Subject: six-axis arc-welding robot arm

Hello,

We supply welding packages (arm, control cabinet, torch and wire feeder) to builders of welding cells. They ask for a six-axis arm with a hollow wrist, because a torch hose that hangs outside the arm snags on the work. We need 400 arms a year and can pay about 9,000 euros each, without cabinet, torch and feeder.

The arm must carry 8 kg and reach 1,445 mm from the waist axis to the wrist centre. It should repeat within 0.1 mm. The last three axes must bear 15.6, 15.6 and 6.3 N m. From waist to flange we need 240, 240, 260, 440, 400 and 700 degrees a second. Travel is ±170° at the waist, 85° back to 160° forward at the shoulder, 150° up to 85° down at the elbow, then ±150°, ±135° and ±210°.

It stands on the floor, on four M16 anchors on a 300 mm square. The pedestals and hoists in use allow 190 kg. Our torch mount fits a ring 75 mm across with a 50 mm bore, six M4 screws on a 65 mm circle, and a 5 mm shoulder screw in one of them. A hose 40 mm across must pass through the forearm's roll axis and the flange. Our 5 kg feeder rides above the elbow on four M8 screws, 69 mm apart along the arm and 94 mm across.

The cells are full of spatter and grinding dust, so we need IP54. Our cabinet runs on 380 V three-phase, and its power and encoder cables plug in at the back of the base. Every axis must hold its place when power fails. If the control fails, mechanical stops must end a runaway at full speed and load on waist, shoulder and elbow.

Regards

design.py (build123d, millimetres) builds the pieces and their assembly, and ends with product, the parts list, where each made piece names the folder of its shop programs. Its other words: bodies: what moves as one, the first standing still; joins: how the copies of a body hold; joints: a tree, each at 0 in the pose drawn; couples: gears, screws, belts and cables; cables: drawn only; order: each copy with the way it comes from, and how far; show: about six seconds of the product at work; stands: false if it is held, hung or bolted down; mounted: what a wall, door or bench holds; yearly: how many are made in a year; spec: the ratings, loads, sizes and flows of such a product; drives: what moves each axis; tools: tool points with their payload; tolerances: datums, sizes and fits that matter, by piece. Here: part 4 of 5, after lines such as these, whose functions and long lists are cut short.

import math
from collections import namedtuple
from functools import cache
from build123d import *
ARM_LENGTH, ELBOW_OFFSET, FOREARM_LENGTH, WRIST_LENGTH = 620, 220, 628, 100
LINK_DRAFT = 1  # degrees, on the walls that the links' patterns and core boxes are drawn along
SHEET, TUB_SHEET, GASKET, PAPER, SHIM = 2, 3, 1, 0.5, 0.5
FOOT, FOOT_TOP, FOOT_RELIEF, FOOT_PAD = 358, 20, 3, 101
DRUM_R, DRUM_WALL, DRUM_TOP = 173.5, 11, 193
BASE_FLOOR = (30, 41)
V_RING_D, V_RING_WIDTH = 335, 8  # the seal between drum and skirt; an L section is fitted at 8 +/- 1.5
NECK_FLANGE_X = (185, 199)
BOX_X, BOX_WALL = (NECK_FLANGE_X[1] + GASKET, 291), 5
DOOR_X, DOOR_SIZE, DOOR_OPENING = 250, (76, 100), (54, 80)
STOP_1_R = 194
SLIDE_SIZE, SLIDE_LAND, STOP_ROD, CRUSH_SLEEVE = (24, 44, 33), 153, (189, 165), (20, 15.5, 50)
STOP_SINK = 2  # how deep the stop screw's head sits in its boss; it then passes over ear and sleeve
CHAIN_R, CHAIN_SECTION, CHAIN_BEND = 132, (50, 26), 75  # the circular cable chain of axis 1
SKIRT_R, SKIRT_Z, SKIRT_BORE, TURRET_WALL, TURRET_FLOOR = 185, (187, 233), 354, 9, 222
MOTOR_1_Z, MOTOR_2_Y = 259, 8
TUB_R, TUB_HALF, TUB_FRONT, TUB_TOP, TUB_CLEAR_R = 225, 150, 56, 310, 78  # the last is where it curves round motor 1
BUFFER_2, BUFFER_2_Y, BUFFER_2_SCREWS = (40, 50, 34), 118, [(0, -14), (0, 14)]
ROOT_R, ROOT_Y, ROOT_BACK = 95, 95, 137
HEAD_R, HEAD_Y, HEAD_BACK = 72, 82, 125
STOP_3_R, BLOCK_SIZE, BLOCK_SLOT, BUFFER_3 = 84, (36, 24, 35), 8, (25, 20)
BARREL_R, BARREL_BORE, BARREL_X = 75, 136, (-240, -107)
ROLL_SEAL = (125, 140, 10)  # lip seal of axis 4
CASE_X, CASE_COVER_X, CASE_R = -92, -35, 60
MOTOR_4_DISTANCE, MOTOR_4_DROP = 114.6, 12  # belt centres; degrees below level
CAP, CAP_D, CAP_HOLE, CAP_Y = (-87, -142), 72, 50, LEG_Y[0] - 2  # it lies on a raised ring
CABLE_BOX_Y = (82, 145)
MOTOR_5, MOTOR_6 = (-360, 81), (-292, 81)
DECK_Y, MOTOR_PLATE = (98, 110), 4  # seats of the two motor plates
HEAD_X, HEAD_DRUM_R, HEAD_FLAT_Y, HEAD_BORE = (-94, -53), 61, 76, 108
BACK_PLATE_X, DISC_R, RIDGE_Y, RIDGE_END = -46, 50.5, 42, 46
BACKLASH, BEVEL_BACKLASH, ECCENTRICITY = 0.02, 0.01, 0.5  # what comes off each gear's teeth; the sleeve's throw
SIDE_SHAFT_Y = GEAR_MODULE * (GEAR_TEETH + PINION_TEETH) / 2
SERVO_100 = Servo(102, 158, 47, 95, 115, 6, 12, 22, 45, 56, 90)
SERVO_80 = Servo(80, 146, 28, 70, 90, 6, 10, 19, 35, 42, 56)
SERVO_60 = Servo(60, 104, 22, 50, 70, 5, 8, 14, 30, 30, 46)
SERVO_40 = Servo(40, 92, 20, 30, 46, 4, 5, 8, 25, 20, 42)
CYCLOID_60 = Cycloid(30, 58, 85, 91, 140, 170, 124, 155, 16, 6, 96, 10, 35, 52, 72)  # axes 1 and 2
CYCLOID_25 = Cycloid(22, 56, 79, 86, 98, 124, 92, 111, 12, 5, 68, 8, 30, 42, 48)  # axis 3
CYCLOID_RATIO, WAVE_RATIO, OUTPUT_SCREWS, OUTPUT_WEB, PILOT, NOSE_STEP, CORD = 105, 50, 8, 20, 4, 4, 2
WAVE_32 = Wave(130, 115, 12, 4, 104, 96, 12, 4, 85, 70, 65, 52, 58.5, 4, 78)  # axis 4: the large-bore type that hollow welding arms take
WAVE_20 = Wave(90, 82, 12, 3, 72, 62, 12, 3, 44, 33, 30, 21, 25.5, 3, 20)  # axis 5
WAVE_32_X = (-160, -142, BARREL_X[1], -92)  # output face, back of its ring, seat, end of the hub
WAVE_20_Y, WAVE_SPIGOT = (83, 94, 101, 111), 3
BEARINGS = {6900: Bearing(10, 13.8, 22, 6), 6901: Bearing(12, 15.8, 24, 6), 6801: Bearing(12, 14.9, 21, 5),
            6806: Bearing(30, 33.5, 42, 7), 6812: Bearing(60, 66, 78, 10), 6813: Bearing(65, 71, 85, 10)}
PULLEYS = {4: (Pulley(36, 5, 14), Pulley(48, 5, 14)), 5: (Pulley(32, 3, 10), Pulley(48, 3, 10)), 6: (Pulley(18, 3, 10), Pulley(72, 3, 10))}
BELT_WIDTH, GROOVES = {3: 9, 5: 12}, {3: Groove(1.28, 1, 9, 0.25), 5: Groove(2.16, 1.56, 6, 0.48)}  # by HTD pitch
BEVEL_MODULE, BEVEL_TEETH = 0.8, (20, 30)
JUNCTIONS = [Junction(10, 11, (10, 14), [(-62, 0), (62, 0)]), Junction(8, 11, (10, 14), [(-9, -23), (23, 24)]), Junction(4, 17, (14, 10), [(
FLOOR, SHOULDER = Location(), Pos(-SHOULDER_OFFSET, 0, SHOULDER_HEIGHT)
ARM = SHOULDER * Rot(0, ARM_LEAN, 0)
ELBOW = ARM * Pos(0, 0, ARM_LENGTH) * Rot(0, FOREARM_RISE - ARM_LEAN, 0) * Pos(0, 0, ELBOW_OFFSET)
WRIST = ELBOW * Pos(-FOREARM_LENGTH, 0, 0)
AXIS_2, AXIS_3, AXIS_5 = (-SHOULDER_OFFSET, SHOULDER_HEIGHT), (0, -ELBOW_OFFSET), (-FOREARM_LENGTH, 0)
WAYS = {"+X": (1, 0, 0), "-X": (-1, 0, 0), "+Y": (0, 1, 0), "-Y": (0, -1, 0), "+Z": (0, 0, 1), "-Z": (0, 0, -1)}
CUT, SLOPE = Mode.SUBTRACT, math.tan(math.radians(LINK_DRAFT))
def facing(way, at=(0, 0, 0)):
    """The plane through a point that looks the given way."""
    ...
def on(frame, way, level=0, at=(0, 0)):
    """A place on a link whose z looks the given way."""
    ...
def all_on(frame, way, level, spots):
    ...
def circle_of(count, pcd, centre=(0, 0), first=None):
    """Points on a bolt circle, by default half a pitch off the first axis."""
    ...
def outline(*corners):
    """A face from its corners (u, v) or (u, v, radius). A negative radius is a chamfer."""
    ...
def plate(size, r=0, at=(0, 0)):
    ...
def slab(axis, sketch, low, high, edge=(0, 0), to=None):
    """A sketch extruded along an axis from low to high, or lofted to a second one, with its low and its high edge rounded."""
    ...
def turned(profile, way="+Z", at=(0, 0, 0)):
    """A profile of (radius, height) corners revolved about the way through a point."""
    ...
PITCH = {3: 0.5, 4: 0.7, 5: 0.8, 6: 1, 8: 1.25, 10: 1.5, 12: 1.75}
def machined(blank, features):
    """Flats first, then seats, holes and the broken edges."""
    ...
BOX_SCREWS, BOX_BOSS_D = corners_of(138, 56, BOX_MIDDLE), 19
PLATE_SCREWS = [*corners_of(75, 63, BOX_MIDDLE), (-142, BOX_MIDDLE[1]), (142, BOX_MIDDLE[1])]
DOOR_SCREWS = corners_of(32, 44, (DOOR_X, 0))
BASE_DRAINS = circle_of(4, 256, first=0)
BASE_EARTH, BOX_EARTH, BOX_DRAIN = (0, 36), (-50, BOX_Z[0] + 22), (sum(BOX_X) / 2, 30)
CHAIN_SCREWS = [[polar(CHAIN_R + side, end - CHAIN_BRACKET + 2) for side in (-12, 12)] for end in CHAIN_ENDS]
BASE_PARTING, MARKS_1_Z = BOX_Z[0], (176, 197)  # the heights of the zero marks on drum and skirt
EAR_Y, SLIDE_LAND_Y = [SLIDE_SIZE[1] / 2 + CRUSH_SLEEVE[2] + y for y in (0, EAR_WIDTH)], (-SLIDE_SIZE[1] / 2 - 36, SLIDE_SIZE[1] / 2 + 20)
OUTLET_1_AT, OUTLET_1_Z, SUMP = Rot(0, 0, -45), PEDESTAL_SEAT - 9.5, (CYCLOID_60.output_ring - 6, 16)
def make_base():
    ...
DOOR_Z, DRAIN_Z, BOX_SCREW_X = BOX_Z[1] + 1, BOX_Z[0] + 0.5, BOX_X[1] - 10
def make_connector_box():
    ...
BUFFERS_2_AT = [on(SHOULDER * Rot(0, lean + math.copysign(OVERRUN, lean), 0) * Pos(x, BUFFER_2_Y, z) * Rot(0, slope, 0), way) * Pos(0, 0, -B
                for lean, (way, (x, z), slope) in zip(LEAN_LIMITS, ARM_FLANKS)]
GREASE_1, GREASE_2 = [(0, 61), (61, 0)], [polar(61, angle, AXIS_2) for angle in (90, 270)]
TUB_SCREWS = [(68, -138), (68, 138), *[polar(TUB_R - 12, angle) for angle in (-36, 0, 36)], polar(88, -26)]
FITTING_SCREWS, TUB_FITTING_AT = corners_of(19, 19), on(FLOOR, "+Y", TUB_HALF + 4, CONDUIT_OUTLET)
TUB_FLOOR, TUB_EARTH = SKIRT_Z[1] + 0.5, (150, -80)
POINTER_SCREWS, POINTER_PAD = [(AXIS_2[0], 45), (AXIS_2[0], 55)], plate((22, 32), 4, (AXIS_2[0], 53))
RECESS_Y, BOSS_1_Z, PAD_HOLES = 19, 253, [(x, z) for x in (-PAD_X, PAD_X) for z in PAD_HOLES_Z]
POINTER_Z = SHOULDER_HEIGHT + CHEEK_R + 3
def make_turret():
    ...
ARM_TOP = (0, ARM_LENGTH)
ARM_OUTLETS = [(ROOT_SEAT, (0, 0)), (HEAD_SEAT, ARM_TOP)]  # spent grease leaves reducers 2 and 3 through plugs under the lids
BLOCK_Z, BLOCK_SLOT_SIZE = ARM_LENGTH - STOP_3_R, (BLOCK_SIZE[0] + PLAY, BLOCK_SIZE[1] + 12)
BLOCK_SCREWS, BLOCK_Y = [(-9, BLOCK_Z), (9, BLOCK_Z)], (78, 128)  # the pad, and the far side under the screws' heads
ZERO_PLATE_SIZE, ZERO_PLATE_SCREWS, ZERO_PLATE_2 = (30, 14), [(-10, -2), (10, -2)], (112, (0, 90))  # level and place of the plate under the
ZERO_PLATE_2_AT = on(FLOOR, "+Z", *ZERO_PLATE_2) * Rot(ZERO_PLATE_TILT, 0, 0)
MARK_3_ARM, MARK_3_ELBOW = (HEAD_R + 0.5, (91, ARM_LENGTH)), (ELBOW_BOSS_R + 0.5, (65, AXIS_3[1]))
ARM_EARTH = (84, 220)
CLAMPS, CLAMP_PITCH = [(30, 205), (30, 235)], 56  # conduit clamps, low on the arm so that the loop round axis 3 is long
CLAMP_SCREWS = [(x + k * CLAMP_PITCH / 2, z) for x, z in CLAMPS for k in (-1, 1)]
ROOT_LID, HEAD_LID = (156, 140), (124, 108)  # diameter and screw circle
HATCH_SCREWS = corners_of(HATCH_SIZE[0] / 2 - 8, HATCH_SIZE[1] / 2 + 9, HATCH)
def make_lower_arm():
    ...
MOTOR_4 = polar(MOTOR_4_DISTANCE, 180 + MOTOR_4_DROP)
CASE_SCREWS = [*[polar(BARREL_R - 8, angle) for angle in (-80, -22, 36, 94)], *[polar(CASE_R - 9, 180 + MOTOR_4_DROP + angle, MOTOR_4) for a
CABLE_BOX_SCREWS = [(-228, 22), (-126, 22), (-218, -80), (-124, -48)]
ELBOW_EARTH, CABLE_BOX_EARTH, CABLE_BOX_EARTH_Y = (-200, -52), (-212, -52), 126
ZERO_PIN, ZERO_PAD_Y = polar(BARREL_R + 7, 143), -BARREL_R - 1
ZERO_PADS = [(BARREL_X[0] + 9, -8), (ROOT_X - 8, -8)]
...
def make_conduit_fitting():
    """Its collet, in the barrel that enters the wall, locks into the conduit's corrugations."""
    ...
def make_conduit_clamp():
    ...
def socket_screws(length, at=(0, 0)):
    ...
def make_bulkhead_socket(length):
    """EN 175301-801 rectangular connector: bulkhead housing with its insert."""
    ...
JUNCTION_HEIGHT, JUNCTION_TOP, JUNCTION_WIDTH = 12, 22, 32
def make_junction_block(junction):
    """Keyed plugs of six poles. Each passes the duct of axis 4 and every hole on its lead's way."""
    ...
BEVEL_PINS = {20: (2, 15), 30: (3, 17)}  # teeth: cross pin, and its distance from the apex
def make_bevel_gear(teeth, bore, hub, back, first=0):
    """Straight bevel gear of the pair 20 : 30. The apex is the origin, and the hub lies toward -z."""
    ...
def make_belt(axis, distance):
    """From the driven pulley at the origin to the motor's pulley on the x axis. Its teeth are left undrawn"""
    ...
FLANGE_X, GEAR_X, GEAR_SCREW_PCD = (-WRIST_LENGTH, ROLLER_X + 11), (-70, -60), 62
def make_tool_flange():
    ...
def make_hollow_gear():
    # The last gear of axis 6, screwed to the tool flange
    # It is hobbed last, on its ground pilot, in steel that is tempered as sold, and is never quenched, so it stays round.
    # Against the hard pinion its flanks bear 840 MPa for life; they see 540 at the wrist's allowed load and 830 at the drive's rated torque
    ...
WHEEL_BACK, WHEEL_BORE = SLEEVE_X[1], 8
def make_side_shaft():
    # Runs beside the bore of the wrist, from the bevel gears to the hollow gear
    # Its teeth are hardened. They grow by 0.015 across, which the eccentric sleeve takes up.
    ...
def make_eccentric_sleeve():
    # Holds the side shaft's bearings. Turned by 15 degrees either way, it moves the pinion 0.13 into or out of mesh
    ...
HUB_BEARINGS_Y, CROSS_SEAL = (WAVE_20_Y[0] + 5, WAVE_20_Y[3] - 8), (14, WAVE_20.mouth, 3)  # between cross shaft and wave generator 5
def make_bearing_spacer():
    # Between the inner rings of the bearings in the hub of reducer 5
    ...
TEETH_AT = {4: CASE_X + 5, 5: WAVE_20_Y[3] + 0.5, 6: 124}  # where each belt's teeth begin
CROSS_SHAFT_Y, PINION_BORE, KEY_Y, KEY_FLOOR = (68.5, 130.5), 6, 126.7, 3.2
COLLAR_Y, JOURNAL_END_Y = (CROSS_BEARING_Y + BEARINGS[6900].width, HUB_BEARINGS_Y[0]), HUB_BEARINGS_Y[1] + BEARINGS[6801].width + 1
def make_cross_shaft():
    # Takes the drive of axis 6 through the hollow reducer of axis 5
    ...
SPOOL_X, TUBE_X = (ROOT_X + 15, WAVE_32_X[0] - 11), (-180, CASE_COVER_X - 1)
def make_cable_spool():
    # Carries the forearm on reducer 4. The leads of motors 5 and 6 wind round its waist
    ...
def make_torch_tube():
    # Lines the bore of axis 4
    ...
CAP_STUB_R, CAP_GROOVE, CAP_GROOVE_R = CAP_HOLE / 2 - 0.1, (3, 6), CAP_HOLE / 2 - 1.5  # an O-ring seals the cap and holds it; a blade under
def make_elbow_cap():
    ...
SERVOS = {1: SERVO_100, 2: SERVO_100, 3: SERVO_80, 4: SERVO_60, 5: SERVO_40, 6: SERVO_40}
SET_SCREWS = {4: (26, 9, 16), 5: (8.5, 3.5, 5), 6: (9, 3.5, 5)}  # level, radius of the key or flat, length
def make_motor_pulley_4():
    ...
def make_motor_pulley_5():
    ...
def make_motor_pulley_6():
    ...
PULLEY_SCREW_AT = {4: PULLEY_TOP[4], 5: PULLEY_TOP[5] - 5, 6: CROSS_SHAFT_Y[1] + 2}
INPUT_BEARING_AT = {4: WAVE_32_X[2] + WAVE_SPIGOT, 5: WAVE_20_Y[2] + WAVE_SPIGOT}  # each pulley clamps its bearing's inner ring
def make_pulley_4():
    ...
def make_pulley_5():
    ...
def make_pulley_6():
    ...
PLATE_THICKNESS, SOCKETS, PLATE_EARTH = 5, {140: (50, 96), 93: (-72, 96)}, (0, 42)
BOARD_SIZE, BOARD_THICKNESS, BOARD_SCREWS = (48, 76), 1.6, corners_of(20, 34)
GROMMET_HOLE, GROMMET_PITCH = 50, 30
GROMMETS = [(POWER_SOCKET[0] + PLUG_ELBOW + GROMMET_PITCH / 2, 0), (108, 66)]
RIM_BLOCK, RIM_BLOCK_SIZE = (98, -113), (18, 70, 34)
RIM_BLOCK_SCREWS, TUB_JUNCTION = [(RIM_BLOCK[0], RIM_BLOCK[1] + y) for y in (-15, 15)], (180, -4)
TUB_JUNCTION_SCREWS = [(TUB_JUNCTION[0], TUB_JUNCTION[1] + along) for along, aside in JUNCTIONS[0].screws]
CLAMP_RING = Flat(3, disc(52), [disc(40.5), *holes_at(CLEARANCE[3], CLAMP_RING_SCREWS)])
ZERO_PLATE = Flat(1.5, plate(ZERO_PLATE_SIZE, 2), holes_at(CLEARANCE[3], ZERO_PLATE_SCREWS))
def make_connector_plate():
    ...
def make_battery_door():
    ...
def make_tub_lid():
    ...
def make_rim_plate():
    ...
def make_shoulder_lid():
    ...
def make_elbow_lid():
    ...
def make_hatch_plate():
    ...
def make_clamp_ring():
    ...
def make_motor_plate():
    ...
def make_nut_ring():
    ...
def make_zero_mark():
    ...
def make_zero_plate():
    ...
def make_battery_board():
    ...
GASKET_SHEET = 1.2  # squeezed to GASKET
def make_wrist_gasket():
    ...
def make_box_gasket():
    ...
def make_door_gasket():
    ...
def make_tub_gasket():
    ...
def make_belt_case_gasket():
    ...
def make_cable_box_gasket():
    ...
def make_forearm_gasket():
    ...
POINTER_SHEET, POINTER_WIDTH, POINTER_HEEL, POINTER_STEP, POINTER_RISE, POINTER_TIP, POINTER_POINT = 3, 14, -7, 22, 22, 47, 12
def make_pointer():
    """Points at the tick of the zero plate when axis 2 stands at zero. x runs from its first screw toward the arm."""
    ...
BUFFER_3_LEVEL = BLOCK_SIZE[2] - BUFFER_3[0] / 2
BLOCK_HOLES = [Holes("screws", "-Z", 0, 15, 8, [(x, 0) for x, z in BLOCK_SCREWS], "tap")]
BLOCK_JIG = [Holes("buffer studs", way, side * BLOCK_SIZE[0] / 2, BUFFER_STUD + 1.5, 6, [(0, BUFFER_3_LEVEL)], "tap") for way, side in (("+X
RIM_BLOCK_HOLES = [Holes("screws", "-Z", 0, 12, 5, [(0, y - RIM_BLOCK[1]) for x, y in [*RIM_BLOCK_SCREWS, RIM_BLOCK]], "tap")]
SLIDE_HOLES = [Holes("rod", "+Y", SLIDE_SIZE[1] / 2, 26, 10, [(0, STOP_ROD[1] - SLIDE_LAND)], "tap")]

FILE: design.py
CRUSH_PROFILE = [(CRUSH_SLEEVE[1] / 2, 0, -0.3), (CRUSH_SLEEVE[0] / 2, 0, -0.3), (CRUSH_SLEEVE[0] / 2, CRUSH_SLEEVE[2], -0.3), (CRUSH_SLEEVE[1] / 2, CRUSH_SLEEVE[2], -0.3)]


def make_stop_slide():
    # Meets the head of the turret's stop screw over 9 mm of its height. It runs between the neck's land and the rim of the skirt, which keep it from tipping
    return machined(slab("Z", plate(SLIDE_SIZE[:2], 1), 0, SLIDE_SIZE[2]), SLIDE_HOLES)


@cache
def make_crush_sleeve():
    # Folds when axis 1 overruns; the drive's own peak torque is a quarter of what it bears
    return turned(CRUSH_PROFILE)


def make_stop_block():
    """Stands in a slot of the arm, whose walls take the blow."""
    return machined(slab("Z", plate(BLOCK_SIZE[:2], 1), 0, BLOCK_SIZE[2]), BLOCK_HOLES + BLOCK_JIG)


RIM_BLOCK_CHAMFER = 12
RIM_BLOCK_SIDE = [(side * (RIM_BLOCK_SIZE[1] / 2 - inset), z) for side in (1, -1) for inset, z in [(0, 0), (0, RIM_BLOCK_SIZE[2] - RIM_BLOCK_CHAMFER), (RIM_BLOCK_CHAMFER, RIM_BLOCK_SIZE[2])][::side]]


def make_rim_block():
    """A chamfered block on the rim of the tub. The earth screw of the lid goes into it."""
    return machined(slab("X", outline(*RIM_BLOCK_SIDE), -RIM_BLOCK_SIZE[0] / 2, RIM_BLOCK_SIZE[0] / 2), RIM_BLOCK_HOLES)


# ======== Where things sit ========
FRAMES = {"base": FLOOR, "turret": FLOOR, "lower arm": ARM, "elbow": ELBOW, "forearm": ELBOW}


def heading(frame, way="+Z"):
    return [round(c, 6) for c in (frame * Pos(WAYS[way])).position - frame.position]


def spot(frame, *xyz):
    return [round(c, 3) for c in (frame * Pos(*xyz)).position]


# Motors: the middle of the face, z along the shaft, x toward the sockets
MOTOR_AT = {1: on(FLOOR, "-Z", MOTOR_1_Z), 2: on(FLOOR, "+Y", MOTOR_2_Y, AXIS_2), 3: on(ELBOW, "+Y", 0, AXIS_3) * Rot(0, 0, 180),
            4: on(ELBOW, "+X", BARREL_X[1], MOTOR_4) * Rot(0, 0, 270 + MOTOR_4_DROP), 5: on(ELBOW, "+Y", DECK_Y[0], MOTOR_5), 6: on(ELBOW, "+Y", DECK_Y[1], MOTOR_6)}
CARRIER_AT = {1: MOTOR_AT[1], 2: on(ARM, "+Y", MOTOR_2_Y), 3: on(ARM, "+Y", 0, ARM_TOP)}
CYCLOIDS = {1: CYCLOID_60, 2: CYCLOID_60, 3: CYCLOID_25}
ON_AXIS_4, ON_AXIS_5, ON_AXIS_6, ON_SIDE_SHAFT = on(ELBOW, "+X"), on(WRIST, "+Y"), on(WRIST, "+X"), on(WRIST, "+X", 0, SIDE_SHAFT)
BELT_TO = {4: MOTOR_4, 5: (MOTOR_5[0] + FOREARM_LENGTH, -MOTOR_5[1]), 6: (MOTOR_6[0] + FOREARM_LENGTH, -MOTOR_6[1])}
BELT_AT = {axis: (ON_AXIS_4 if axis == 4 else ON_AXIS_5) * Pos(0, 0, TEETH_AT[axis] + PULLEYS[axis][1].width / 2) * Rot(0, 0, math.degrees(math.atan2(v, u))) for axis, (u, v) in BELT_TO.items()}
BEVEL_PINION_AT = on(WRIST, "-Y", SIDE_SHAFT_Y)
SQUEEZE = (GASKET_SHEET - GASKET) / 2
PLATE_X, DOOR_TOP = BOX_X[1] + GASKET, DOOR_Z + GASKET + SHEET
BOARD_AT = on(FLOOR, "-Z", DOOR_TOP - 8, (DOOR_X, 0))
BLOCK_AT = on(ARM, "-Y", BLOCK_Y[0] + BLOCK_SLOT, (0, BLOCK_Z))
CABLE_LAND_Y = CABLE_BOX_Y[0] - GASKET
JUNCTIONS_AT = [on(FLOOR, "-Z", TUB_TOP, TUB_JUNCTION) * Rot(0, 0, 90), on(ELBOW, "+Y", CABLE_LAND_Y, ELBOW_JUNCTION) * Rot(0, 0, 90), on(ELBOW, "+Y", ROOM_FLOOR_Y, FOREARM_JUNCTION)]
EARTH_AT = {"plate": on(FLOOR, "-X", PLATE_X, PLATE_EARTH) * Rot(0, 0, -90), "base": on(FLOOR, "+X", DRUM_R + 2, BASE_EARTH), "turret": on(FLOOR, "+Z", TUB_FLOOR, TUB_EARTH),
            "elbow": on(ELBOW, "+Y", CABLE_LAND_Y, ELBOW_EARTH) * Rot(0, 0, 90), "lid": on(FLOOR, "-Z", TUB_TOP, RIM_BLOCK), "connector box": on(FLOOR, "+X", DOOR_X, BOX_EARTH) * Rot(0, 0, 90),
            "lower arm": on(ARM, "+Y", ROOT_BACK, ARM_EARTH) * Rot(0, 0, 180), "cable box": on(ELBOW, "-Y", CABLE_BOX_EARTH_Y, CABLE_BOX_EARTH), "forearm": on(ELBOW, "+Y", ROOM_FLOOR_Y, FOREARM_EARTH)}
EARTH_ON = {"plate": "base", "lid": "turret", "connector box": "base", "cable box": "elbow"}

STOP_WASHER_Y = EAR_Y[1] + CRUSH_SLEEVE[2]
BUFFERS_3_AT = [on(BLOCK_AT, way, side * BLOCK_SIZE[0] / 2, (0, BUFFER_3_LEVEL)) for way, side in (("+X", 1), ("-X", -1))]
FITTINGS_AT = [TUB_FITTING_AT, ELBOW * SPOUT_FITTING_AT]
SLEEVE_AT = on(WRIST, "+X", 0, SLEEVE)
# Each pair of ticks is in line at its axis's zero. The glued marks are set when the arm is measured at the works.
MARKS_AT = {"Base": on(FLOOR, "+Y", FOOT / 2 - (MARKS_1_Z[0] - BASE_PARTING) * SLOPE, (0, MARKS_1_Z[0])) * Rot(LINK_DRAFT, 0, 90),
            "Turret": on(FLOOR, "+Y", SKIRT_R + 0.5, (0, MARKS_1_Z[1])) * Rot(0, 0, 90), "Lower arm": on(ARM, "+X", *MARK_3_ARM) * Rot(0, -LINK_DRAFT, 0), "Elbow housing": on(ELBOW, "+X", *MARK_3_ELBOW) * Rot(0, LINK_DRAFT, 0),
            "Forearm": on(ELBOW, "-Y", ZERO_PAD_Y, ZERO_PADS[1]), "Forearm tip": on(ELBOW, "+Z", *MARK_5_FOREARM) * Rot(-LINK_DRAFT, 0, 90), "Wrist body": on(WRIST, "+Z", *MARK_5_WRIST) * Rot(0, 0, 90)}
ZERO_PLATES_AT = [ARM * ZERO_PLATE_2_AT, on(ELBOW, "-Y", ZERO_PAD_Y, ZERO_PADS[0]) * Rot(0, 0, 90)]

Fixing = namedtuple("Fixing", "body standard d length places")


def cap_screws(body, d, length, places):
    return Fixing(body, "ISO4762", d, length, places)


def button_screws(body, length, places, d=4):
    return Fixing(body, "ISO7380", d, length, places)


def cycloid_fixings(axis, housing, link, case_length, output_length, motor_length):
    unit, servo = CYCLOIDS[axis], SERVOS[axis]
    return {f"Case screw A{axis}": cap_screws(housing, unit.case_screw, case_length, all_on(MOTOR_AT[axis], "+Z", case_screw_seat(unit), circle_of(unit.case_screws, unit.case_pcd))),
            f"Output screw A{axis}": cap_screws(link, unit.output_screw, output_length, all_on(CARRIER_AT[axis], "+Z", unit.face + OUTPUT_WEB, circle_of(OUTPUT_SCREWS, unit.output_pcd))),
            f"Input gear screw A{axis}": cap_screws(f"rotor {axis}", 6, 25, [on(MOTOR_AT[axis], "+Z", servo.reach + 10)]),
            **motor_fixings(axis, housing, motor_length)}


def motor_fixings(axis, body, length):
    servo = SERVOS[axis]
    return {f"Motor screw A{axis}": cap_screws(body, servo.screw, length, all_on(MOTOR_AT[axis], "-Z", -servo.flange, circle_of(4, servo.pcd)))}


def set_screw(axis):
    level, r, length = SET_SCREWS[axis]
    return {f"Pulley set screw A{axis}": Fixing(f"rotor {axis}", "ISO4026", 4, length, [on(MOTOR_AT[axis], "+X", r + length, (0, level))])}


DECK_PLACES = [place for level, spots in zip(DECK_Y, DECK_SCREWS) for place in all_on(ELBOW, "+Y", level + MOTOR_PLATE, spots)]
# All screws go in with medium thread lock, and the set screws that plug the grease holes with thread sealant. Neither is listed as a join
FIXINGS = {
    **cycloid_fixings(1, "turret", "base", 30, 35, 25), **cycloid_fixings(2, "turret", "lower arm", 30, 35, 25), **cycloid_fixings(3, "elbow", "lower arm", 30, 30, 20),
    **motor_fixings(4, "elbow", 20), **motor_fixings(5, "forearm", 10), **motor_fixings(6, "forearm", 10), **set_screw(4), **set_screw(5), **set_screw(6),
    "Box screw": cap_screws("base", 6, 90, all_on(FLOOR, "+X", BOX_SCREW_X, BOX_SCREWS)),
    "Connector plate screw": button_screws("base", 16, all_on(FLOOR, "+X", PLATE_X + PLATE_THICKNESS, PLATE_SCREWS)),
    "Socket screw": cap_screws("base", 4, 8, all_on(FLOOR, "+X", PLATE_X + PLATE_THICKNESS + 4, [p for length, at in SOCKETS.items() for p in socket_screws(length, at)])),
    **{f"Earth screw of the {where}": cap_screws(EARTH_ON.get(where, where), 5, {"plate": 6, "lid": 14}.get(where, 8), [place * Pos(0, 0, EARTH_LUG)]) for where, place in EARTH_AT.items()},
    "Lower chain screw": button_screws("base", 10, all_on(FLOOR, "+Z", BASE_FLOOR[1] + 4, CHAIN_SCREWS[0]), 5),
    "Upper chain screw": cap_screws("turret", 5, 20, all_on(FLOOR, "+Z", TUB_FLOOR, CHAIN_SCREWS[1])),
    "Stop rod A1": cap_screws("base", 10, 150, [on(FLOOR, "+Y", STOP_WASHER_Y + WASHERS[10][2], STOP_ROD)]),
    "Door screw": button_screws("base", 10, all_on(FLOOR, "+Z", DOOR_TOP, DOOR_SCREWS)),
    "Board screw": cap_screws("base", 3, 8, all_on(BOARD_AT, "+Z", BOARD_THICKNESS, BOARD_SCREWS)),
    "Stop screw A1": cap_screws("turret", 12, 20, [on(FLOOR, "-Z", SKIRT_Z[0] + STOP_SINK, (-STOP_1_R, 0))]),
    "Buffer screw A2": cap_screws("turret", 8, 20, [screw for place in BUFFERS_2_AT for screw in all_on(place, "+Z", BUFFER_PLATE, BUFFER_2_SCREWS)]),
    "Tub fitting screw": button_screws("turret", 10, all_on(FITTINGS_AT[0], "+Z", 4, FITTING_SCREWS)),
    "Elbow fitting screw": button_screws("elbow", 10, all_on(FITTINGS_AT[1], "+Z", 4, FITTING_SCREWS)),
    "Grease plug A1": Fixing("turret", "ISO4026", 6, 8, all_on(FLOOR, "+Z", BOSS_1_Z, GREASE_1)),
    "Grease plug A2": Fixing("turret", "ISO4026", 6, 8, all_on(FLOOR, "-Y", RECESS_Y, GREASE_2)),
    "Grease filler plug A3": Fixing("elbow", "ISO4026", 6, 8, [on(ELBOW, "+X", *GREASE_3["+X"])]),
    "Grease drain plug A3": Fixing("elbow", "ISO4026", 6, 8, [on(ELBOW, "-Z", *GREASE_3["-Z"])]),
    "Grease outlet plug A1": Fixing("base", "ISO4026", 12, 12, [on(OUTLET_1_AT, "+X", DRUM_R - 1.5, (0, OUTLET_1_Z))]),
    "Grease outlet plug": Fixing("lower arm", "ISO4026", 10, 10, [on(ARM, "+Y", seat + OUTPUT_WEB, at) for seat, at in ARM_OUTLETS]),
    "Tub lid screw": button_screws("turret", 10, all_on(FLOOR, "+Z", TUB_TOP + TUB_SHEET, TUB_SCREWS)),
    "Rim block screw": cap_screws("turret", 5, 14, all_on(FLOOR, "-Z", TUB_TOP, RIM_BLOCK_SCREWS)),
    "Tub junction screw": button_screws("turret", 20, all_on(FLOOR, "+Z", TUB_TOP + TUB_SHEET, TUB_JUNCTION_SCREWS)),
    "Pointer screw": cap_screws("turret", 4, 10, all_on(FLOOR, "+Z", POINTER_Z + POINTER_SHEET, POINTER_SCREWS)),
    "Zero plate screw A2": button_screws("lower arm", 6, all_on(ZERO_PLATES_AT[0], "+Z", ZERO_PLATE.thickness, ZERO_PLATE_SCREWS), 3),
    "Zero plate screw A4": button_screws("elbow", 5, all_on(ZERO_PLATES_AT[1], "+Z", ZERO_PLATE.thickness, ZERO_PLATE_SCREWS), 3),
    "Stop block screw": cap_screws("lower arm", 8, 55, all_on(ARM, "+Y", BLOCK_Y[1], BLOCK_SCREWS)),
    "Shoulder lid screw": button_screws("lower arm", 8, all_on(ARM, "+Y", ROOT_BACK + SHEET, circle_of(4, ROOT_LID[1]))),
    "Elbow lid screw": button_screws("lower arm", 8, all_on(ARM, "+Y", HEAD_BACK + SHEET, circle_of(4, HEAD_LID[1], ARM_TOP))),
    "Hatch screw with thread lock": button_screws("lower arm", 8, all_on(ARM, "+Y", ROOT_BACK + SHEET, HATCH_SCREWS)),
    "Conduit clamp screw": cap_screws("lower arm", 5, 12, all_on(ARM, "+Y", ROOT_BACK + 4, CLAMP_SCREWS)),
    "Zeroing screw": cap_screws("elbow", 6, 10, [on(ELBOW, "+X", BARREL_X[0] + 12, ZERO_PIN)]),
    "Housing screw A4": cap_screws("elbow", 4, 25, all_on(ELBOW, "+X", CASE_X, circle_of(WAVE_32.body_screws, WAVE_32.body_pcd))),
    "Belt cover screw": cap_screws("elbow", 5, 50, all_on(ELBOW, "+X", CASE_SCREW_X, CASE_SCREWS)),
    "Cable box screw": cap_screws("elbow", 5, 55, all_on(ELBOW, "+Y", CABLE_BOX_SCREW_Y, CABLE_BOX_SCREWS)),
    "Elbow junction screw": button_screws("elbow", 16, all_on(ELBOW, "+Y", CABLE_LAND_Y + JUNCTION_HEIGHT, JUNCTION_SCREWS)),
    "Coil clip screw": button_screws("elbow", 8, [on(ELBOW, "+Y", CABLE_LAND_Y + CLIP_FOOT, COIL_CLIP_SCREW)]),
    "Forearm junction screw": button_screws("forearm", 16, all_on(ELBOW, "+Y", ROOM_FLOOR_Y + JUNCTION_HEIGHT, FOREARM_JUNCTION_SCREWS)),
    "Pulley screw A4": cap_screws("wave generator 4", 3, 30, all_on(ON_AXIS_4, "+Z", PULLEY_SCREW_AT[4], circle_of(WAVE_32.hub_screws, WAVE_32.hub_pcd))),
    "Output screw A4": cap_screws("forearm", 4, 25, all_on(ELBOW, "+X", WAVE_32_X[1], circle_of(WAVE_32.ring_screws, WAVE_32.ring_pcd))),
    "Spool screw": cap_screws("forearm", 6, 25, all_on(ELBOW, "+X", SPOOL_X[0], SPOOL_SCREWS)),
    "Housing screw A5": cap_screws("forearm", 3, 12, all_on(ON_AXIS_5, "+Z", TIP_WALL_Y, circle_of(WAVE_20.body_screws, WAVE_20.body_pcd))),
    "Motor plate screw": cap_screws("forearm", 4, 12, [place * Pos(0, 0, 0.8) for place in DECK_PLACES]),
    "Forearm cover screw": cap_screws("forearm", 4, 16, all_on(ELBOW, "+Y", COVER_SCREW_Y, COVER_SCREWS)),
    "Pulley screw A5": cap_screws("wave generator 5", 3, 12, all_on(ON_AXIS_5, "+Z", PULLEY_SCREW_AT[5], circle_of(WAVE_20.hub_screws, WAVE_20.hub_pcd))),
    "Output screw A5": cap_screws("wrist", 3, 16, all_on(ON_AXIS_5, "+Z", WAVE_20_Y[1], circle_of(WAVE_20.ring_screws, WAVE_20.ring_pcd))),
    "Wrist head screw": cap_screws("wrist", 3, 16, all_on(WRIST, "+X", BACK_PLATE_X, HEAD_SCREWS)),
    "Sleeve screw": Fixing("wrist", "ISO4026", 4, 12, all_on(WRIST, "+Z", ECCENTRICITY + SLEEVE_FLAT + 12, SLEEVE_SCREWS)),
    "Grease vent plug A6": Fixing("wrist", "ISO4026", 5, 6, [on(WRIST, "+Z", VENT_TOP, WRIST_VENT)]),
    "Clamp ring screw": cap_screws("wrist", 3, 8, all_on(WRIST, "+X", CLAMP_RING_X + CLAMP_RING.thickness, CLAMP_RING_SCREWS)),
    "Pulley screw A6 with thread lock": button_screws("cross shaft", 10, [on(ON_AXIS_5, "+Z", PULLEY_SCREW_AT[6])]),
    "Hollow gear screw": cap_screws("flange", 3, 20, all_on(WRIST, "+X", GEAR_X[1], circle_of(8, GEAR_SCREW_PCD)))}


def screws(name):
    fixing = FIXINGS[name]
    return [place * make_screw(fixing.standard, fixing.d, fixing.length) for place in fixing.places]


if __name__ == "__main__":
    assembly = Compound(children=[
        make_base(),  # Base-1
        make_connector_box(),  # Connector box-1
        *[on(FLOOR, "+X", x - SQUEEZE) * make_box_gasket() for x in (NECK_FLANGE_X[1], BOX_X[1])],  # Box gasket
        on(FLOOR, "+X", PLATE_X) * make_connector_plate(),  # Connector plate-1
        on(FLOOR, "+X", PLATE_X + PLATE_THICKNESS, SOCKETS[140]) * make_bulkhead_socket(140),  # Power socket-1
        on(FLOOR, "+X", PLATE_X + PLATE_THICKNESS, SOCKETS[93]) * make_bulkhead_socket(93),  # Encoder socket-1
        Pos(DOOR_X, 0, DOOR_Z - SQUEEZE) * make_door_gasket(),  # Door gasket-1
        Pos(DOOR_X, 0, DOOR_TOP - SHEET) * make_battery_door(),  # Battery door-1
        *[on(BOARD_AT, "+Z", -8, at) * make_standoff() for at in BOARD_SCREWS],  # Standoff
        BOARD_AT * make_battery_board(),  # Battery board-1
        Pos(STOP_ROD[0], 0, SLIDE_LAND) * make_stop_slide(),  # Stop slide-1
        *[on(FLOOR, "+Y", y, STOP_ROD) * make_crush_sleeve() for y in (SLIDE_SIZE[1] / 2, EAR_Y[1])],  # Crush sleeve
        on(FLOOR, "+Y", STOP_WASHER_Y, STOP_ROD) * make_washer(10),  # Stop washer-1
        make_chain_run(0),  # Cable chain lower run-1
        make_chain_run(1),  # Cable chain upper run-1
        Pos(0, 0, DRUM_TOP) * make_v_ring(),  # V-ring-1
        *[place * make_breather() for place in [*all_on(FLOOR, "-Z", BASE_FLOOR[0], BASE_DRAINS), on(FLOOR, "-Z", DRAIN_Z, BOX_DRAIN)]],  # Breather
        *[place * make_zero_mark() for place in MARKS_AT.values()],  # Zero mark

        *[place * make_earth_lug() for place in EARTH_AT.values()],  # Earth lug

        make_turret(),  # Turret-1
        *[MOTOR_AT[k] * make_cycloid_case(CYCLOID_60) for k in (1, 2)],  # Large reducer case
        *[CARRIER_AT[k] * make_cycloid_carrier(CYCLOID_60, SERVO_100) for k in (1, 2)],  # Large reducer carrier
        *[MOTOR_AT[k] * make_input_gear(CYCLOID_60, SERVO_100) for k in (1, 2)],  # Large reducer input gear
        *[on(MOTOR_AT[k], "+Z", CYCLOID_60.seat - 7) * make_o_ring(CYCLOID_60.spigot - 3, 2) for k in (1, 2)],  # Large reducer O-ring
        *[on(MOTOR_AT[k], "+Z", 8) * make_lip_seal(CYCLOID_60.sleeve, CYCLOID_60.seal, 7) for k in (1, 2)],  # Large input seal
        *[on(CARRIER_AT[k], "+Z", CYCLOID_60.face + 0.375 * CORD) * make_o_ring(CYCLOID_60.output_ring, CORD) for k in (1, 2)],  # Large output O-ring
        *[on(CARRIER_AT[k], "+Z", unit.face - 10, (unit.output_pcd / 2, 0)) * make_pin(6, 20) for k, unit in CYCLOIDS.items()],  # Dowel
        *[MOTOR_AT[k] * make_servo_stator(SERVO_100) for k in (1, 2)],  # Main motor stator
        *[MOTOR_AT[k] * make_servo_rotor(SERVO_100) for k in (1, 2)],  # Main motor rotor
        *[MOTOR_AT[k] * make_servo_brake(SERVO_100) for k in (1, 2)],  # Main motor brake
        *[MOTOR_AT[k] * make_servo_encoder(SERVO_100) for k in (1, 2)],  # Main motor encoder
        *[on(MOTOR_AT[k], "+X", POWER_SOCKET[0], POWER_SOCKET[1:]) * make_power_plug() for k in (1, 2)],  # Power plug
        *[on(MOTOR_AT[k], "+X", ENCODER_SOCKET[0], ENCODER_SOCKET[1:]) * make_encoder_plug() for k in (1, 2)],  # Encoder plug
        Pos(0, 0, TUB_TOP - GASKET - SQUEEZE) * make_tub_gasket(),  # Tub gasket-1
        Pos(0, 0, TUB_TOP) * make_tub_lid(),  # Tub lid-1
        *[Pos(*at, TUB_TOP) * make_lid_grommet() for at in GROMMETS],  # Lid grommet
        *[place * make_conduit_fitting() for place in FITTINGS_AT],  # Conduit fitting
        Pos(0, 0, TUB_TOP + TUB_SHEET) * make_rim_plate(),  # Rim plate-1
        Pos(*RIM_BLOCK, TUB_TOP + TUB_SHEET + SHEET) * make_rim_block(),  # Rim block-1
        JUNCTIONS_AT[0] * make_junction_block(JUNCTIONS[0]),  # Tub junction block-1
        *[on(FLOOR, "-Z", TUB_TOP - JUNCTION_HEIGHT, at) * make_nut() for at in TUB_JUNCTION_SCREWS],  # Junction nut
        Pos(*POINTER_SCREWS[0], POINTER_Z) * Rot(0, 0, 90) * make_pointer(),  # Pointer-1
        *[place * make_buffer_2() for place in BUFFERS_2_AT],  # Buffer A2

        ARM * make_lower_arm(),  # Lower arm-1
        ZERO_PLATES_AT[0] * make_zero_plate(),  # Zero plate A2-1
        BLOCK_AT * make_stop_block(),  # Stop block-1
        *[place * make_buffer_3() for place in BUFFERS_3_AT],  # Buffer A3
        on(ARM, "+Y", ROOT_BACK) * make_shoulder_lid(),  # Shoulder lid-1
        on(ARM, "+Y", HEAD_BACK, ARM_TOP) * make_elbow_lid(),  # Elbow lid-1
        on(ARM, "-Y", ROOT_BACK + SHEET) * make_hatch_plate(),  # Hatch plate-1
        *[on(ARM, "+Y", ROOT_BACK, at) * make_conduit_clamp() for at in CLAMPS],  # Conduit clamp

        ELBOW * make_elbow_housing(),  # Elbow housing-1
        MOTOR_AT[3] * make_cycloid_case(CYCLOID_25),  # Elbow reducer case-1
        CARRIER_AT[3] * make_cycloid_carrier(CYCLOID_25, SERVO_80),  # Elbow reducer carrier-1
        MOTOR_AT[3] * make_input_gear(CYCLOID_25, SERVO_80),  # Elbow reducer input gear-1
        on(MOTOR_AT[3], "+Z", CYCLOID_25.seat - 7) * make_o_ring(CYCLOID_25.spigot - 3, 2),  # Elbow reducer O-ring-1
        on(CARRIER_AT[3], "+Z", CYCLOID_25.face + 0.375 * CORD) * make_o_ring(CYCLOID_25.output_ring, CORD),  # Elbow output O-ring-1
        on(MOTOR_AT[3], "+Z", 8) * make_lip_seal(CYCLOID_25.sleeve, CYCLOID_25.seal, 7),  # Elbow input seal-1
        MOTOR_AT[3] * make_servo_stator(SERVO_80),  # Elbow motor stator-1
        MOTOR_AT[3] * make_servo_rotor(SERVO_80),  # Elbow motor rotor-1
        MOTOR_AT[3] * make_servo_brake(SERVO_80),  # Elbow motor brake-1
        MOTOR_AT[3] * make_servo_encoder(SERVO_80),  # Elbow motor encoder-1
        on(ELBOW, "+Y", CAP_Y, CAP) * make_elbow_cap(),  # Elbow cap-1
        on(ELBOW, "+Y", CAP_Y + sum(CAP_GROOVE) / 2, CAP) * make_o_ring(2 * CAP_GROOVE_R, 2),  # Cap O-ring-1
        ELBOW * Location(facing("+X", LEAD_OUTLETS[3])) * make_lead_grommet(3),  # Lead grommet A3-1
        ELBOW * Location(facing("+X", LEAD_OUTLETS[4])) * make_lead_grommet(4),  # Lead grommet A4-1
        on(ELBOW, "-Y", CABLE_BOX_Y[0] + SQUEEZE) * make_cable_box_gasket(),  # Cable box gasket-1
        ELBOW * make_cable_box(),  # Cable box-1
        JUNCTIONS_AT[1] * make_junction_block(JUNCTIONS[1]),  # Elbow junction block-1
        on(ELBOW, "+Y", CABLE_LAND_Y, COIL_END) * Rot(0, 0, 180) * make_coil_clip(),  # Coil clip-1
        MOTOR_AT[4] * make_servo_stator(SERVO_60),  # Roll motor stator-1
        MOTOR_AT[4] * make_servo_rotor(SERVO_60),  # Roll motor rotor-1
        MOTOR_AT[4] * make_servo_brake(SERVO_60),  # Roll motor brake-1
        MOTOR_AT[4] * make_servo_encoder(SERVO_60),  # Roll motor encoder-1
        on(MOTOR_AT[4], "+Z", NUT_RING_X - BARREL_X[1]) * make_nut_ring(),  # Nut ring-1
        MOTOR_AT[4] * make_motor_pulley_4(),  # Motor pulley A4-1
        BELT_AT[4] * make_belt(4, MOTOR_4_DISTANCE),  # Belt A4-1
        ON_AXIS_4 * make_pulley_4(),  # Pulley A4-1
        ON_AXIS_4 * make_wave_housing(WAVE_32),  # Roll reducer circular spline-1
        ON_AXIS_4 * make_wave_generator(WAVE_32),  # Roll reducer wave generator-1
        ON_AXIS_4 * make_wave_output(WAVE_32),  # Roll reducer flexspline-1
        on(ELBOW, "+X", CASE_X - SQUEEZE) * make_belt_case_gasket(),  # Belt case gasket-1
        ELBOW * make_belt_cover(),  # Belt cover-1
        on(ELBOW, "-X", CASE_COVER_X) * make_lip_seal(*TUBE_SEAL),  # Tube seal-1
        ZERO_PLATES_AT[1] * make_zero_plate(),  # Zero plate A4-1
        on(ON_AXIS_4, "+Z", INPUT_BEARING_AT[4]) * make_inner_ring(6813),  # Roll input bearing inner ring-1
        on(ON_AXIS_4, "+Z", INPUT_BEARING_AT[4]) * make_outer_ring(6813),  # Roll input bearing outer ring-1
        on(ON_AXIS_4, "+Z", TAIL_BEARING_X) * make_inner_ring(6812),  # Roll front bearing inner ring-1
        on(ON_AXIS_4, "+Z", TAIL_BEARING_X) * make_outer_ring(6812),  # Roll front bearing outer ring-1
        on(ELBOW, "+X", BARREL_X[0]) * make_lip_seal(*ROLL_SEAL),  # Roll seal-1

        ELBOW * make_forearm(),  # Forearm-1
        ON_AXIS_4 * make_cable_spool(),  # Cable spool-1
        ON_AXIS_4 * make_torch_tube(),  # Torch tube-1
        on(ELBOW, "+X", SPOOL_X[0] - 2, DUCT) * make_coil_grommet(),  # Coil grommet-1
        *[MOTOR_AT[k] * make_servo_stator(SERVO_40) for k in (5, 6)],  # Wrist motor stator
        *[MOTOR_AT[k] * make_servo_rotor(SERVO_40) for k in (5, 6)],  # Wrist motor rotor
        *[MOTOR_AT[k] * make_servo_brake(SERVO_40) for k in (5, 6)],  # Wrist motor brake
        *[MOTOR_AT[k] * make_servo_encoder(SERVO_40) for k in (5, 6)],  # Wrist motor encoder
        *[on(MOTOR_AT[k], "-Z", MOTOR_PLATE) * make_motor_plate() for k in (5, 6)],  # Motor plate
        *[place * make_washer(4) for place in DECK_PLACES],  # Washer
        MOTOR_AT[5] * make_motor_pulley_5(),  # Motor pulley A5-1
        MOTOR_AT[6] * make_motor_pulley_6(),  # Motor pulley A6-1
        BELT_AT[5] * make_belt(5, math.hypot(*BELT_TO[5])),  # Belt A5-1
        BELT_AT[6] * make_belt(6, math.hypot(*BELT_TO[6])),  # Belt A6-1
        ON_AXIS_5 * make_pulley_5(),  # Pulley A5-1
        ON_AXIS_5 * make_pulley_6(),  # Pulley A6-1
        ON_AXIS_5 * make_wave_housing(WAVE_20),  # Wrist reducer circular spline-1
        ON_AXIS_5 * make_wave_generator(WAVE_20),  # Wrist reducer wave generator-1
        ON_AXIS_5 * make_wave_output(WAVE_20),  # Wrist reducer flexspline-1
        on(ON_AXIS_5, "+Z", INPUT_BEARING_AT[5]) * make_inner_ring(6806),  # Wrist input bearing inner ring-1
        on(ON_AXIS_5, "+Z", INPUT_BEARING_AT[5]) * make_wrist_input_ring(),  # Wrist input bearing outer ring-1
        JUNCTIONS_AT[2] * make_junction_block(JUNCTIONS[2]),  # Junction block-1
        on(ELBOW, "-Y", COVER_LAND + SQUEEZE) * make_forearm_gasket(),  # Forearm gasket-1
        ELBOW * make_forearm_cover(),  # Forearm cover-1

        WRIST * make_wrist_body(),  # Wrist body-1
        WRIST * make_wrist_head(),  # Wrist head-1
        on(WRIST, "+X", HEAD_X[1]) * make_wrist_gasket(),  # Wrist gasket-1
        WRIST * NIPPLE_SEAT * make_grease_nipple(),  # Grease nipple-1
        on(ON_AXIS_5, "+Z", WAVE_20_Y[0] - 0.375 * WRIST_RING[1]) * make_o_ring(*WRIST_RING),  # Wrist O-ring-1
        on(ON_AXIS_5, "-Z", COLLAR_Y[1] - 1) * make_lip_seal(*CROSS_SEAL),  # Cross shaft seal-1
        *[on(ON_AXIS_5, "+Z", y) * make_shim(16, BEARINGS[6900].outside) for y in (COLLAR_Y[0], CROSS_BEARING_Y - SHIM)],  # Pinion shim
        ON_AXIS_5 * make_cross_shaft(),  # Cross shaft-1
        on(ON_AXIS_5, "+Z", KEY_Y, (KEY_FLOOR, 0)) * make_key(),  # Key-1
        on(ON_AXIS_5, "+Z", CROSS_BEARING_Y) * make_inner_ring(6900),  # Cross shaft bearing inner ring-1
        on(ON_AXIS_5, "+Z", CROSS_BEARING_Y) * make_outer_ring(6900),  # Cross shaft bearing outer ring-1
        *[on(ON_AXIS_5, "+Z", y) * make_inner_ring(6801) for y in HUB_BEARINGS_Y],  # Hub bearing inner ring
        *[on(ON_AXIS_5, "+Z", y) * make_outer_ring(6801) for y in HUB_BEARINGS_Y],  # Hub bearing outer ring
        ON_AXIS_5 * make_bearing_spacer(),  # Bearing spacer-1
        BEVEL_PINION_AT * make_bevel_gear(BEVEL_TEETH[0], PINION_BORE, 13, CROSS_BEARING_Y - SIDE_SHAFT_Y, 0.5),  # Bevel pinion-1
        on(BEVEL_PINION_AT, "+X", -6, (0, -BEVEL_PINS[20][1])) * make_pin(2, 12),  # Bevel pinion pin-1
        ON_SIDE_SHAFT * make_side_shaft(),  # Side shaft-1
        *[on(ON_SIDE_SHAFT, "+Z", x) * make_inner_ring(6901) for x in SIDE_BEARINGS_X],  # Side shaft bearing inner ring
        *[on(ON_SIDE_SHAFT, "+Z", x) * make_outer_ring(6901) for x in SIDE_BEARINGS_X],  # Side shaft bearing outer ring
        SLEEVE_AT * make_eccentric_sleeve(),  # Eccentric sleeve-1
        on(SLEEVE_AT, "+Z", BODY_FACE_X) * make_shim(20, SLEEVE_D),  # Sleeve shim-1
        ON_SIDE_SHAFT * make_bevel_gear(BEVEL_TEETH[1], WHEEL_BORE, 16, -WHEEL_BACK),  # Bevel wheel-1
        on(ON_SIDE_SHAFT, "+X", -8, (0, -BEVEL_PINS[30][1])) * make_pin(3, 16),  # Bevel wheel pin-1
        ON_AXIS_6 * make_hollow_gear(),  # Hollow gear-1
        on(WRIST, "-X", HEAD_X[1] + GEAR_SEAL[2]) * make_lip_seal(*GEAR_SEAL),  # Gear seal-1
        on(WRIST, "+X", ROLLER_X) * make_roller_ring(False),  # Flange bearing inner ring-1
        on(WRIST, "+X", ROLLER_X) * make_roller_ring(True),  # Flange bearing outer ring-1
        on(WRIST, "+X", CLAMP_RING_X) * make_clamp_ring(),  # Clamp ring-1
        on(WRIST, "+X", HEAD_X[0] + 0.5) * make_lip_seal(*FLANGE_SEAL),  # Flange seal-1
        ON_AXIS_6 * make_tool_flange(),  # Tool flange-1

        *screws("Case screw A1"),  # Case screw A1
        *screws("Output screw A1"),  # Output screw A1
        *screws("Input gear screw A1"),  # Input gear screw A1
        *screws("Motor screw A1"),  # Motor screw A1
        *screws("Case screw A2"),  # Case screw A2
        *screws("Output screw A2"),  # Output screw A2
        *screws("Input gear screw A2"),  # Input gear screw A2
        *screws("Motor screw A2"),  # Motor screw A2
        *screws("Case screw A3"),  # Case screw A3
        *screws("Output screw A3"),  # Output screw A3
        *screws("Input gear screw A3"),  # Input gear screw A3
        *screws("Motor screw A3"),  # Motor screw A3
        *screws("Motor screw A4"),  # Motor screw A4
        *screws("Pulley set screw A4"),  # Pulley set screw A4
        *screws("Motor screw A5"),  # Motor screw A5
        *screws("Pulley set screw A5"),  # Pulley set screw A5
        *screws("Motor screw A6"),  # Motor screw A6
        *screws("Pulley set screw A6"),  # Pulley set screw A6
        *screws("Earth screw of the plate"),  # Earth screw of the plate
        *screws("Earth screw of the base"),  # Earth screw of the base
        *screws("Earth screw of the turret"),  # Earth screw of the turret
        *screws("Earth screw of the elbow"),  # Earth screw of the elbow
        *screws("Earth screw of the lid"),  # Earth screw of the lid
        *screws("Earth screw of the connector box"),  # Earth screw of the connector box
        *screws("Earth screw of the lower arm"),  # Earth screw of the lower arm
        *screws("Earth screw of the cable box"),  # Earth screw of the cable box
        *screws("Earth screw of the forearm"),  # Earth screw of the forearm
        *screws("Box screw"),  # Box screw
        *screws("Connector plate screw"),  # Connector plate screw
        *screws("Socket screw"),  # Socket screw
        *screws("Lower chain screw"),  # Lower chain screw
        *screws("Upper chain screw"),  # Upper chain screw
        *screws("Stop rod A1"),  # Stop rod A1
        *screws("Door screw"),  # Door screw
        *screws("Board screw"),  # Board screw
        *screws("Stop screw A1"),  # Stop screw A1
        *screws("Buffer screw A2"),  # Buffer screw A2
        *screws("Tub fitting screw"),  # Tub fitting screw
        *screws("Elbow fitting screw"),  # Elbow fitting screw
        *screws("Grease plug A1"),  # Grease plug A1
        *screws("Grease plug A2"),  # Grease plug A2
        *screws("Grease filler plug A3"),  # Grease filler plug A3
        *screws("Grease drain plug A3"),  # Grease drain plug A3
        *screws("Grease outlet plug A1"),  # Grease outlet plug A1
        *screws("Grease outlet plug"),  # Grease outlet plug
        *screws("Tub lid screw"),  # Tub lid screw
        *screws("Rim block screw"),  # Rim block screw
        *screws("Tub junction screw"),  # Tub junction screw
        *screws("Pointer screw"),  # Pointer screw
        *screws("Zero plate screw A2"),  # Zero plate screw A2
        *screws("Zero plate screw A4"),  # Zero plate screw A4
        *screws("Stop block screw"),  # Stop block screw
        *screws("Shoulder lid screw"),  # Shoulder lid screw
        *screws("Elbow lid screw"),  # Elbow lid screw
        *screws("Hatch screw with thread lock"),  # Hatch screw with thread lock
        *screws("Conduit clamp screw"),  # Conduit clamp screw
        *screws("Zeroing screw"),  # Zeroing screw
        *screws("Housing screw A4"),  # Housing screw A4
        *screws("Belt cover screw"),  # Belt cover screw
        *screws("Cable box screw"),  # Cable box screw
        *screws("Elbow junction screw"),  # Elbow junction screw
        *screws("Coil clip screw"),  # Coil clip screw
        *screws("Forearm junction screw"),  # Forearm junction screw
        *screws("Pulley screw A4"),  # Pulley screw A4
        *screws("Output screw A4"),  # Output screw A4
        *screws("Spool screw"),  # Spool screw
        *screws("Housing screw A5"),  # Housing screw A5
        *screws("Motor plate screw"),  # Motor plate screw
        *screws("Forearm cover screw"),  # Forearm cover screw
        *screws("Pulley screw A5"),  # Pulley screw A5
        *screws("Output screw A5"),  # Output screw A5
        *screws("Wrist head screw"),  # Wrist head screw
        *screws("Sleeve screw"),  # Sleeve screw
        *screws("Grease vent plug A6"),  # Grease vent plug A6
        *screws("Clamp ring screw"),  # Clamp ring screw
        *screws("Pulley screw A6 with thread lock"),  # Pulley screw A6 with thread lock
        *screws("Hollow gear screw"),  # Hollow gear screw
    ])


# ======== The product ========
YELLOW, BLACK = "#f2b41e paint", "#2b2b2d paint"
IRON, CAST_ALLOY, BAR_ALLOY, SHEET_STEEL, PLATE_STEEL, RUBBER = "ductile iron", "aluminium A356", "aluminium 6061-T6", "steel DC01", "mild steel S235", "rubber NBR"
MADE = {"Base": (IRON, YELLOW), "Turret": (IRON, YELLOW), "Lower arm": (IRON, YELLOW),
        **{name: (CAST_ALLOY, YELLOW) for name in ("Connector box", "Elbow housing", "Belt cover", "Cable box", "Forearm", "Forearm cover", "Wrist body", "Wrist head")},
        "Tool flange": ("alloy steel 42CrMo4", "blackened steel"), "Cross shaft": ("alloy steel 42CrMo4", "steel"),
        "Hollow gear": ("alloy steel 42CrMo4", "blackened steel"), "Side shaft": ("alloy steel 42CrMo4", "steel"),
        "Torch tube": ("steel C45", "blackened steel"), "Elbow cap": ("acetal (POM)", "#2b2b2d plastic"), "Rim block": (BAR_ALLOY, YELLOW),
        "Eccentric sleeve": ("steel C45", "steel"), "Stop block": ("steel C45", YELLOW), "Zero mark": ("stainless steel 304", "stainless steel"),
        "Stop slide": ("steel C45", "blackened steel"), "Crush sleeve": (BAR_ALLOY, "aluminium"),
        **{name: (BAR_ALLOY, "aluminium") for name in ("Cable spool", "Bearing spacer", *[f"{kind} A{axis}" for kind in ("Pulley", "Motor pulley") for axis in PULLEYS])},
        **{name: (SHEET_STEEL, YELLOW) for name in ("Battery door", "Tub lid", "Shoulder lid", "Elbow lid", "Rim plate", "Zero plate A4")},
        "Hatch plate": (SHEET_STEEL, BLACK), "Zero plate A2": (SHEET_STEEL, BLACK), "Connector plate": (PLATE_STEEL, YELLOW), "Pointer": (PLATE_STEEL, BLACK),
        "Motor plate": (PLATE_STEEL, "zinc steel"), "Nut ring": (PLATE_STEEL, "zinc steel"), "Clamp ring": (PLATE_STEEL, "blackened steel"),
        **{f"{name} gasket": (RUBBER, "black rubber") for name in ("Box", "Door", "Tub", "Belt case", "Cable box", "Forearm")}, "Battery board": ("FR4", "green"),
        "Wrist gasket": ("card", "card")}


def folder(name):
    return "zero_plate" if name.startswith("Zero plate") else name.lower().replace(" ", "_")


def thread(d, start, end, male=False, pitch=None):
    return {"male": male, "d": d, "pitch": pitch or PITCH[d], "from": list(start), "to": list(end)}


def tapped(d, level, depth, spots):
    return [thread(d, (*at, level), (*at, level - depth)) for at in spots]


def servo_pieces(name, servo, rating, grams):
    bought = f"AC servo motor {rating}, with PTC thermal protector and 17-bit multi-turn absolute encoder"
    socket = lambda x, y, z: [thread(PLUG_THREAD, (x, y, z), (x - 7, y, z), pitch=1)] if servo is SERVO_100 else []
    parts = {"stator": (0.52, socket(*POWER_SOCKET)), "rotor": (0.25, tapped(6, servo.reach, 18, [(0, 0)]) if servo.shaft > 14 else []), "brake": (0.18, []), "encoder": (0.05, socket(*ENCODER_SOCKET))}
    return {f"{name} motor {part}": {"bought": bought, "finish": "steel" if part == "rotor" else BLACK, "material": "steel", "grams": round(share * grams), "threads": threads} for part, (share, threads) in parts.items()}


def cycloid_pieces(name, size, model, grams):
    bought = f"two-stage cycloidal reducer, size {size}, ratio {CYCLOID_RATIO}, with two angular contact main bearings"
    parts = {"case": [], "carrier": tapped(model.output_screw, model.face, 18, circle_of(OUTPUT_SCREWS, model.output_pcd)), "input gear": []}
    return {f"{name} reducer {part}": {"bought": bought, "finish": "blackened steel", "material": "steel", "grams": g, "threads": threads} for (part, threads), g in zip(parts.items(), grams)}


def wave_pieces(name, size, model, grams):
    face, back, seat, end, web, boss = wave_levels(model)
    bought = f"hollow strain wave reducer, size {size}, bore {model.bore}, ratio {WAVE_RATIO}, with crossed roller bearing"
    parts = {"circular spline": tapped(model.body_screw, seat, 3 * model.body_screw, circle_of(model.body_screws, model.body_pcd)), "flexspline": [], "wave generator": tapped(3, end, 12, circle_of(model.hub_screws, model.hub_pcd))}
    return {f"{name} reducer {part}": {"bought": bought, "finish": "steel", "material": "steel", "grams": g, "threads": threads} for (part, threads), g in zip(parts.items(), grams)}


def bought(name, material, finish, grams, threads=()):
    return {"bought": name, "material": material, "finish": finish, "grams": grams, "threads": list(threads)}


def seal(sizes):
    return bought("rotary shaft lip seal {} x {} x {}".format(*sizes), "rubber FKM", "black rubber", round((sizes[1] ** 2 - sizes[0] ** 2) * sizes[2] / 1000, 1))


def belt(axis):
    small, large = PULLEYS[axis]
    distance, spread = math.hypot(*BELT_TO[axis]), (large.teeth - small.teeth) * small.pitch / 2 / math.pi
    teeth = round((2 * distance + spread ** 2 / distance) / small.pitch + (small.teeth + large.teeth) / 2)
    return bought(f"toothed belt HTD {teeth * small.pitch}-{small.pitch}M-{BELT_WIDTH[small.pitch]}", "rubber CR", "black rubber", 20)


CHAIN = "circular cable chain {} x {}, bend radius {}, with two end brackets and strain relief".format(*CHAIN_SECTION, CHAIN_BEND)
POLYURETHANE = "polyurethane rubber 90 Shore A"
PLUG_THREADS = [thread(PLUG_THREAD, (0, 0, 0), (0, 0, -5), True, 1)]
BOUGHT = {
    **servo_pieces("Main", SERVO_100, "2 kW, 6.4 N m, 400 V, 5000 rpm, 24 V brake 8 N m", 6500), **servo_pieces("Elbow", SERVO_80, "750 W, 2.39 N m, 400 V, 5000 rpm, 24 V brake 3.2 N m", 3200),
    **servo_pieces("Roll", SERVO_60, "400 W, 1.27 N m, 400 V, 6000 rpm, 24 V brake 1.5 N m", 1700), **servo_pieces("Wrist", SERVO_40, "150 W, 0.48 N m, 400 V, 6000 rpm, 24 V brake 0.5 N m", 600),
    **cycloid_pieces("Large", 60, CYCLOID_60, (3200, 5400, 300)), **cycloid_pieces("Elbow", 25, CYCLOID_25, (1500, 2150, 150)),
    **wave_pieces("Roll", "32 large-bore", WAVE_32, (1550, 850, 600)), **wave_pieces("Wrist", 20, WAVE_20, (360, 220, 120)),
    **{f"{name} bearing {side} ring": {"bought": f"BEARING {size}"} for name, size in (("Side shaft", 6901), ("Cross shaft", 6900)) for side in ("inner", "outer")},
    **{f"{name} bearing {side} ring": bought("sealed ball bearing {}-2RS{}, {} x {} x {}".format(size, " NR with snap ring" * (size == 6806), BEARINGS[size].bore, *BEARINGS[size][2:]), "bearing steel 100Cr6", "steel", g)
       for name, size, grams in (("Hub", 6801, (2, 4)), ("Wrist input", 6806, (9, 17)), ("Roll front", 6812, (40, 65)), ("Roll input", 6813, (45, 80))) for side, g in zip(("inner", "outer"), grams)},
    "Pinion shim": bought("shim DIN 988, 16 x 22 x 0.5", "spring steel", "steel", 0.7), "Sleeve shim": bought("shim DIN 988, 20 x 28 x 0.5", "spring steel", "steel", 1.2),
    "Grease nipple": bought("flush grease nipple DIN 3405 A, M6", "brass", "brass", 2, [thread(6, (0, 0, 0), (0, 0, -6), True)]),
    "Breather": bought("sintered breather and drain plug M8", "sintered bronze", "brass", 7, [thread(8, (0, 0, 0), (0, 0, -8), True)]),
    "V-ring": bought(f"V-ring VL-325, for a seat of 310 to {V_RING_D}", RUBBER, "black rubber", 35),
    **{f"Flange bearing {side} ring": bought("crossed roller bearing {} x {} x {}".format(*ROLLER_BEARING), "bearing steel 100Cr6", "steel", 55) for side in ("inner", "outer")},
    "Bevel pinion": bought(f"straight bevel gear, module {BEVEL_MODULE}, {BEVEL_TEETH[0]} teeth, case-hardened, lapped as a pair", "case-hardening steel 16MnCr5", "steel", 8),
    "Bevel wheel": bought(f"straight bevel gear, module {BEVEL_MODULE}, {BEVEL_TEETH[1]} teeth, case-hardened, lapped as a pair", "case-hardening steel 16MnCr5", "steel", 24),
    "Bevel pinion pin": {"bought": "ISO2338 2x12"}, "Junction nut": {"bought": "ISO4032 M4"}, "Washer": {"bought": "ISO7089 M4"}, "Standoff": {"bought": "STANDOFF M3x8"},
    "Bevel wheel pin": bought("spring pin ISO 8752, 3 x 16", "spring steel", "blackened steel", 0.6), "Earth lug": bought("crimped ring terminal M5 with locking teeth", "copper", "tin", 1.5),
    "Cable chain lower run": bought(CHAIN, "PA6-GF30", "black plastic", 240),
    "Cable chain upper run": bought(CHAIN, "PA6-GF30", "black plastic", 270, tapped(5, TURRET_FLOOR, 9, CHAIN_SCREWS[1])),
    "Dowel": {"bought": "ISO2338 6x20"}, "Key": bought("parallel key ISO 773, 3 x 3 x 6", "steel C45", "steel", 0.4),
    "Large reducer O-ring": {"bought": "ORING 137x2"}, "Elbow reducer O-ring": {"bought": "ORING 95x2"}, "Wrist O-ring": {"bought": "ORING 30x2"}, "Cap O-ring": {"bought": "ORING 47x2"},
    "Large output O-ring": {"bought": f"ORING {CYCLOID_60.output_ring}x{CORD}"}, "Elbow output O-ring": {"bought": f"ORING {CYCLOID_25.output_ring}x{CORD}"},
    "Large input seal": seal((CYCLOID_60.sleeve, CYCLOID_60.seal, 7)), "Elbow input seal": seal((CYCLOID_25.sleeve, CYCLOID_25.seal, 7)), "Tube seal": seal(TUBE_SEAL), "Flange seal": seal(FLANGE_SEAL), "Gear seal": seal(GEAR_SEAL),
    "Roll seal": seal(ROLL_SEAL), "Cross shaft seal": seal(CROSS_SEAL),
    **{f"Belt A{axis}": belt(axis) for axis in PULLEYS},
    "Buffer A2": bought("polyurethane block buffer {} x {} x {} on a steel plate".format(*BUFFER_2), POLYURETHANE, "black rubber", 120),
    "Stop washer": bought("thick washer DIN 7989, M10", "mild steel S235", "zinc steel", 14),
    "Buffer A3": bought("polyurethane stop buffer {} x {} with stud M6".format(*BUFFER_3), POLYURETHANE, "#e8a41c plastic", 20, [thread(6, (0, 0, 0), (0, 0, -BUFFER_STUD), True)]),
    "Lid grommet": bought("split cable grommet {} for two cables, {} and {}".format(GROMMET_HOLE, *LEADS[1]), RUBBER, "black rubber", 14),
    **{f"Lead grommet A{axis}": bought("slit sealing insert {} for two cables, {} and {}".format(LEAD_HOLE, *LEADS[axis]), RUBBER, "black rubber", 2.5) for axis in LEAD_OUTLETS},

    "Conduit fitting": bought("flanged locking conduit fitting NW 23, with its gasket, IP65", "PA6", "black plastic", 22),
    "Coil grommet": bought(f"slit sealing insert {DUCT_D} for four cables, {COIL_D}", RUBBER, "black rubber", 2.8), "Coil clip": bought("screw-on cable clip for a bundle of 11 to 12", "PA6", "black plastic", 1.8),
    "Power plug": bought("keyed circular motor plug, 6 poles, 630 V 20 A", "zinc", BLACK, 70, PLUG_THREADS), "Encoder plug": bought("keyed circular encoder plug, 9 poles", "zinc", BLACK, 45, PLUG_THREADS),
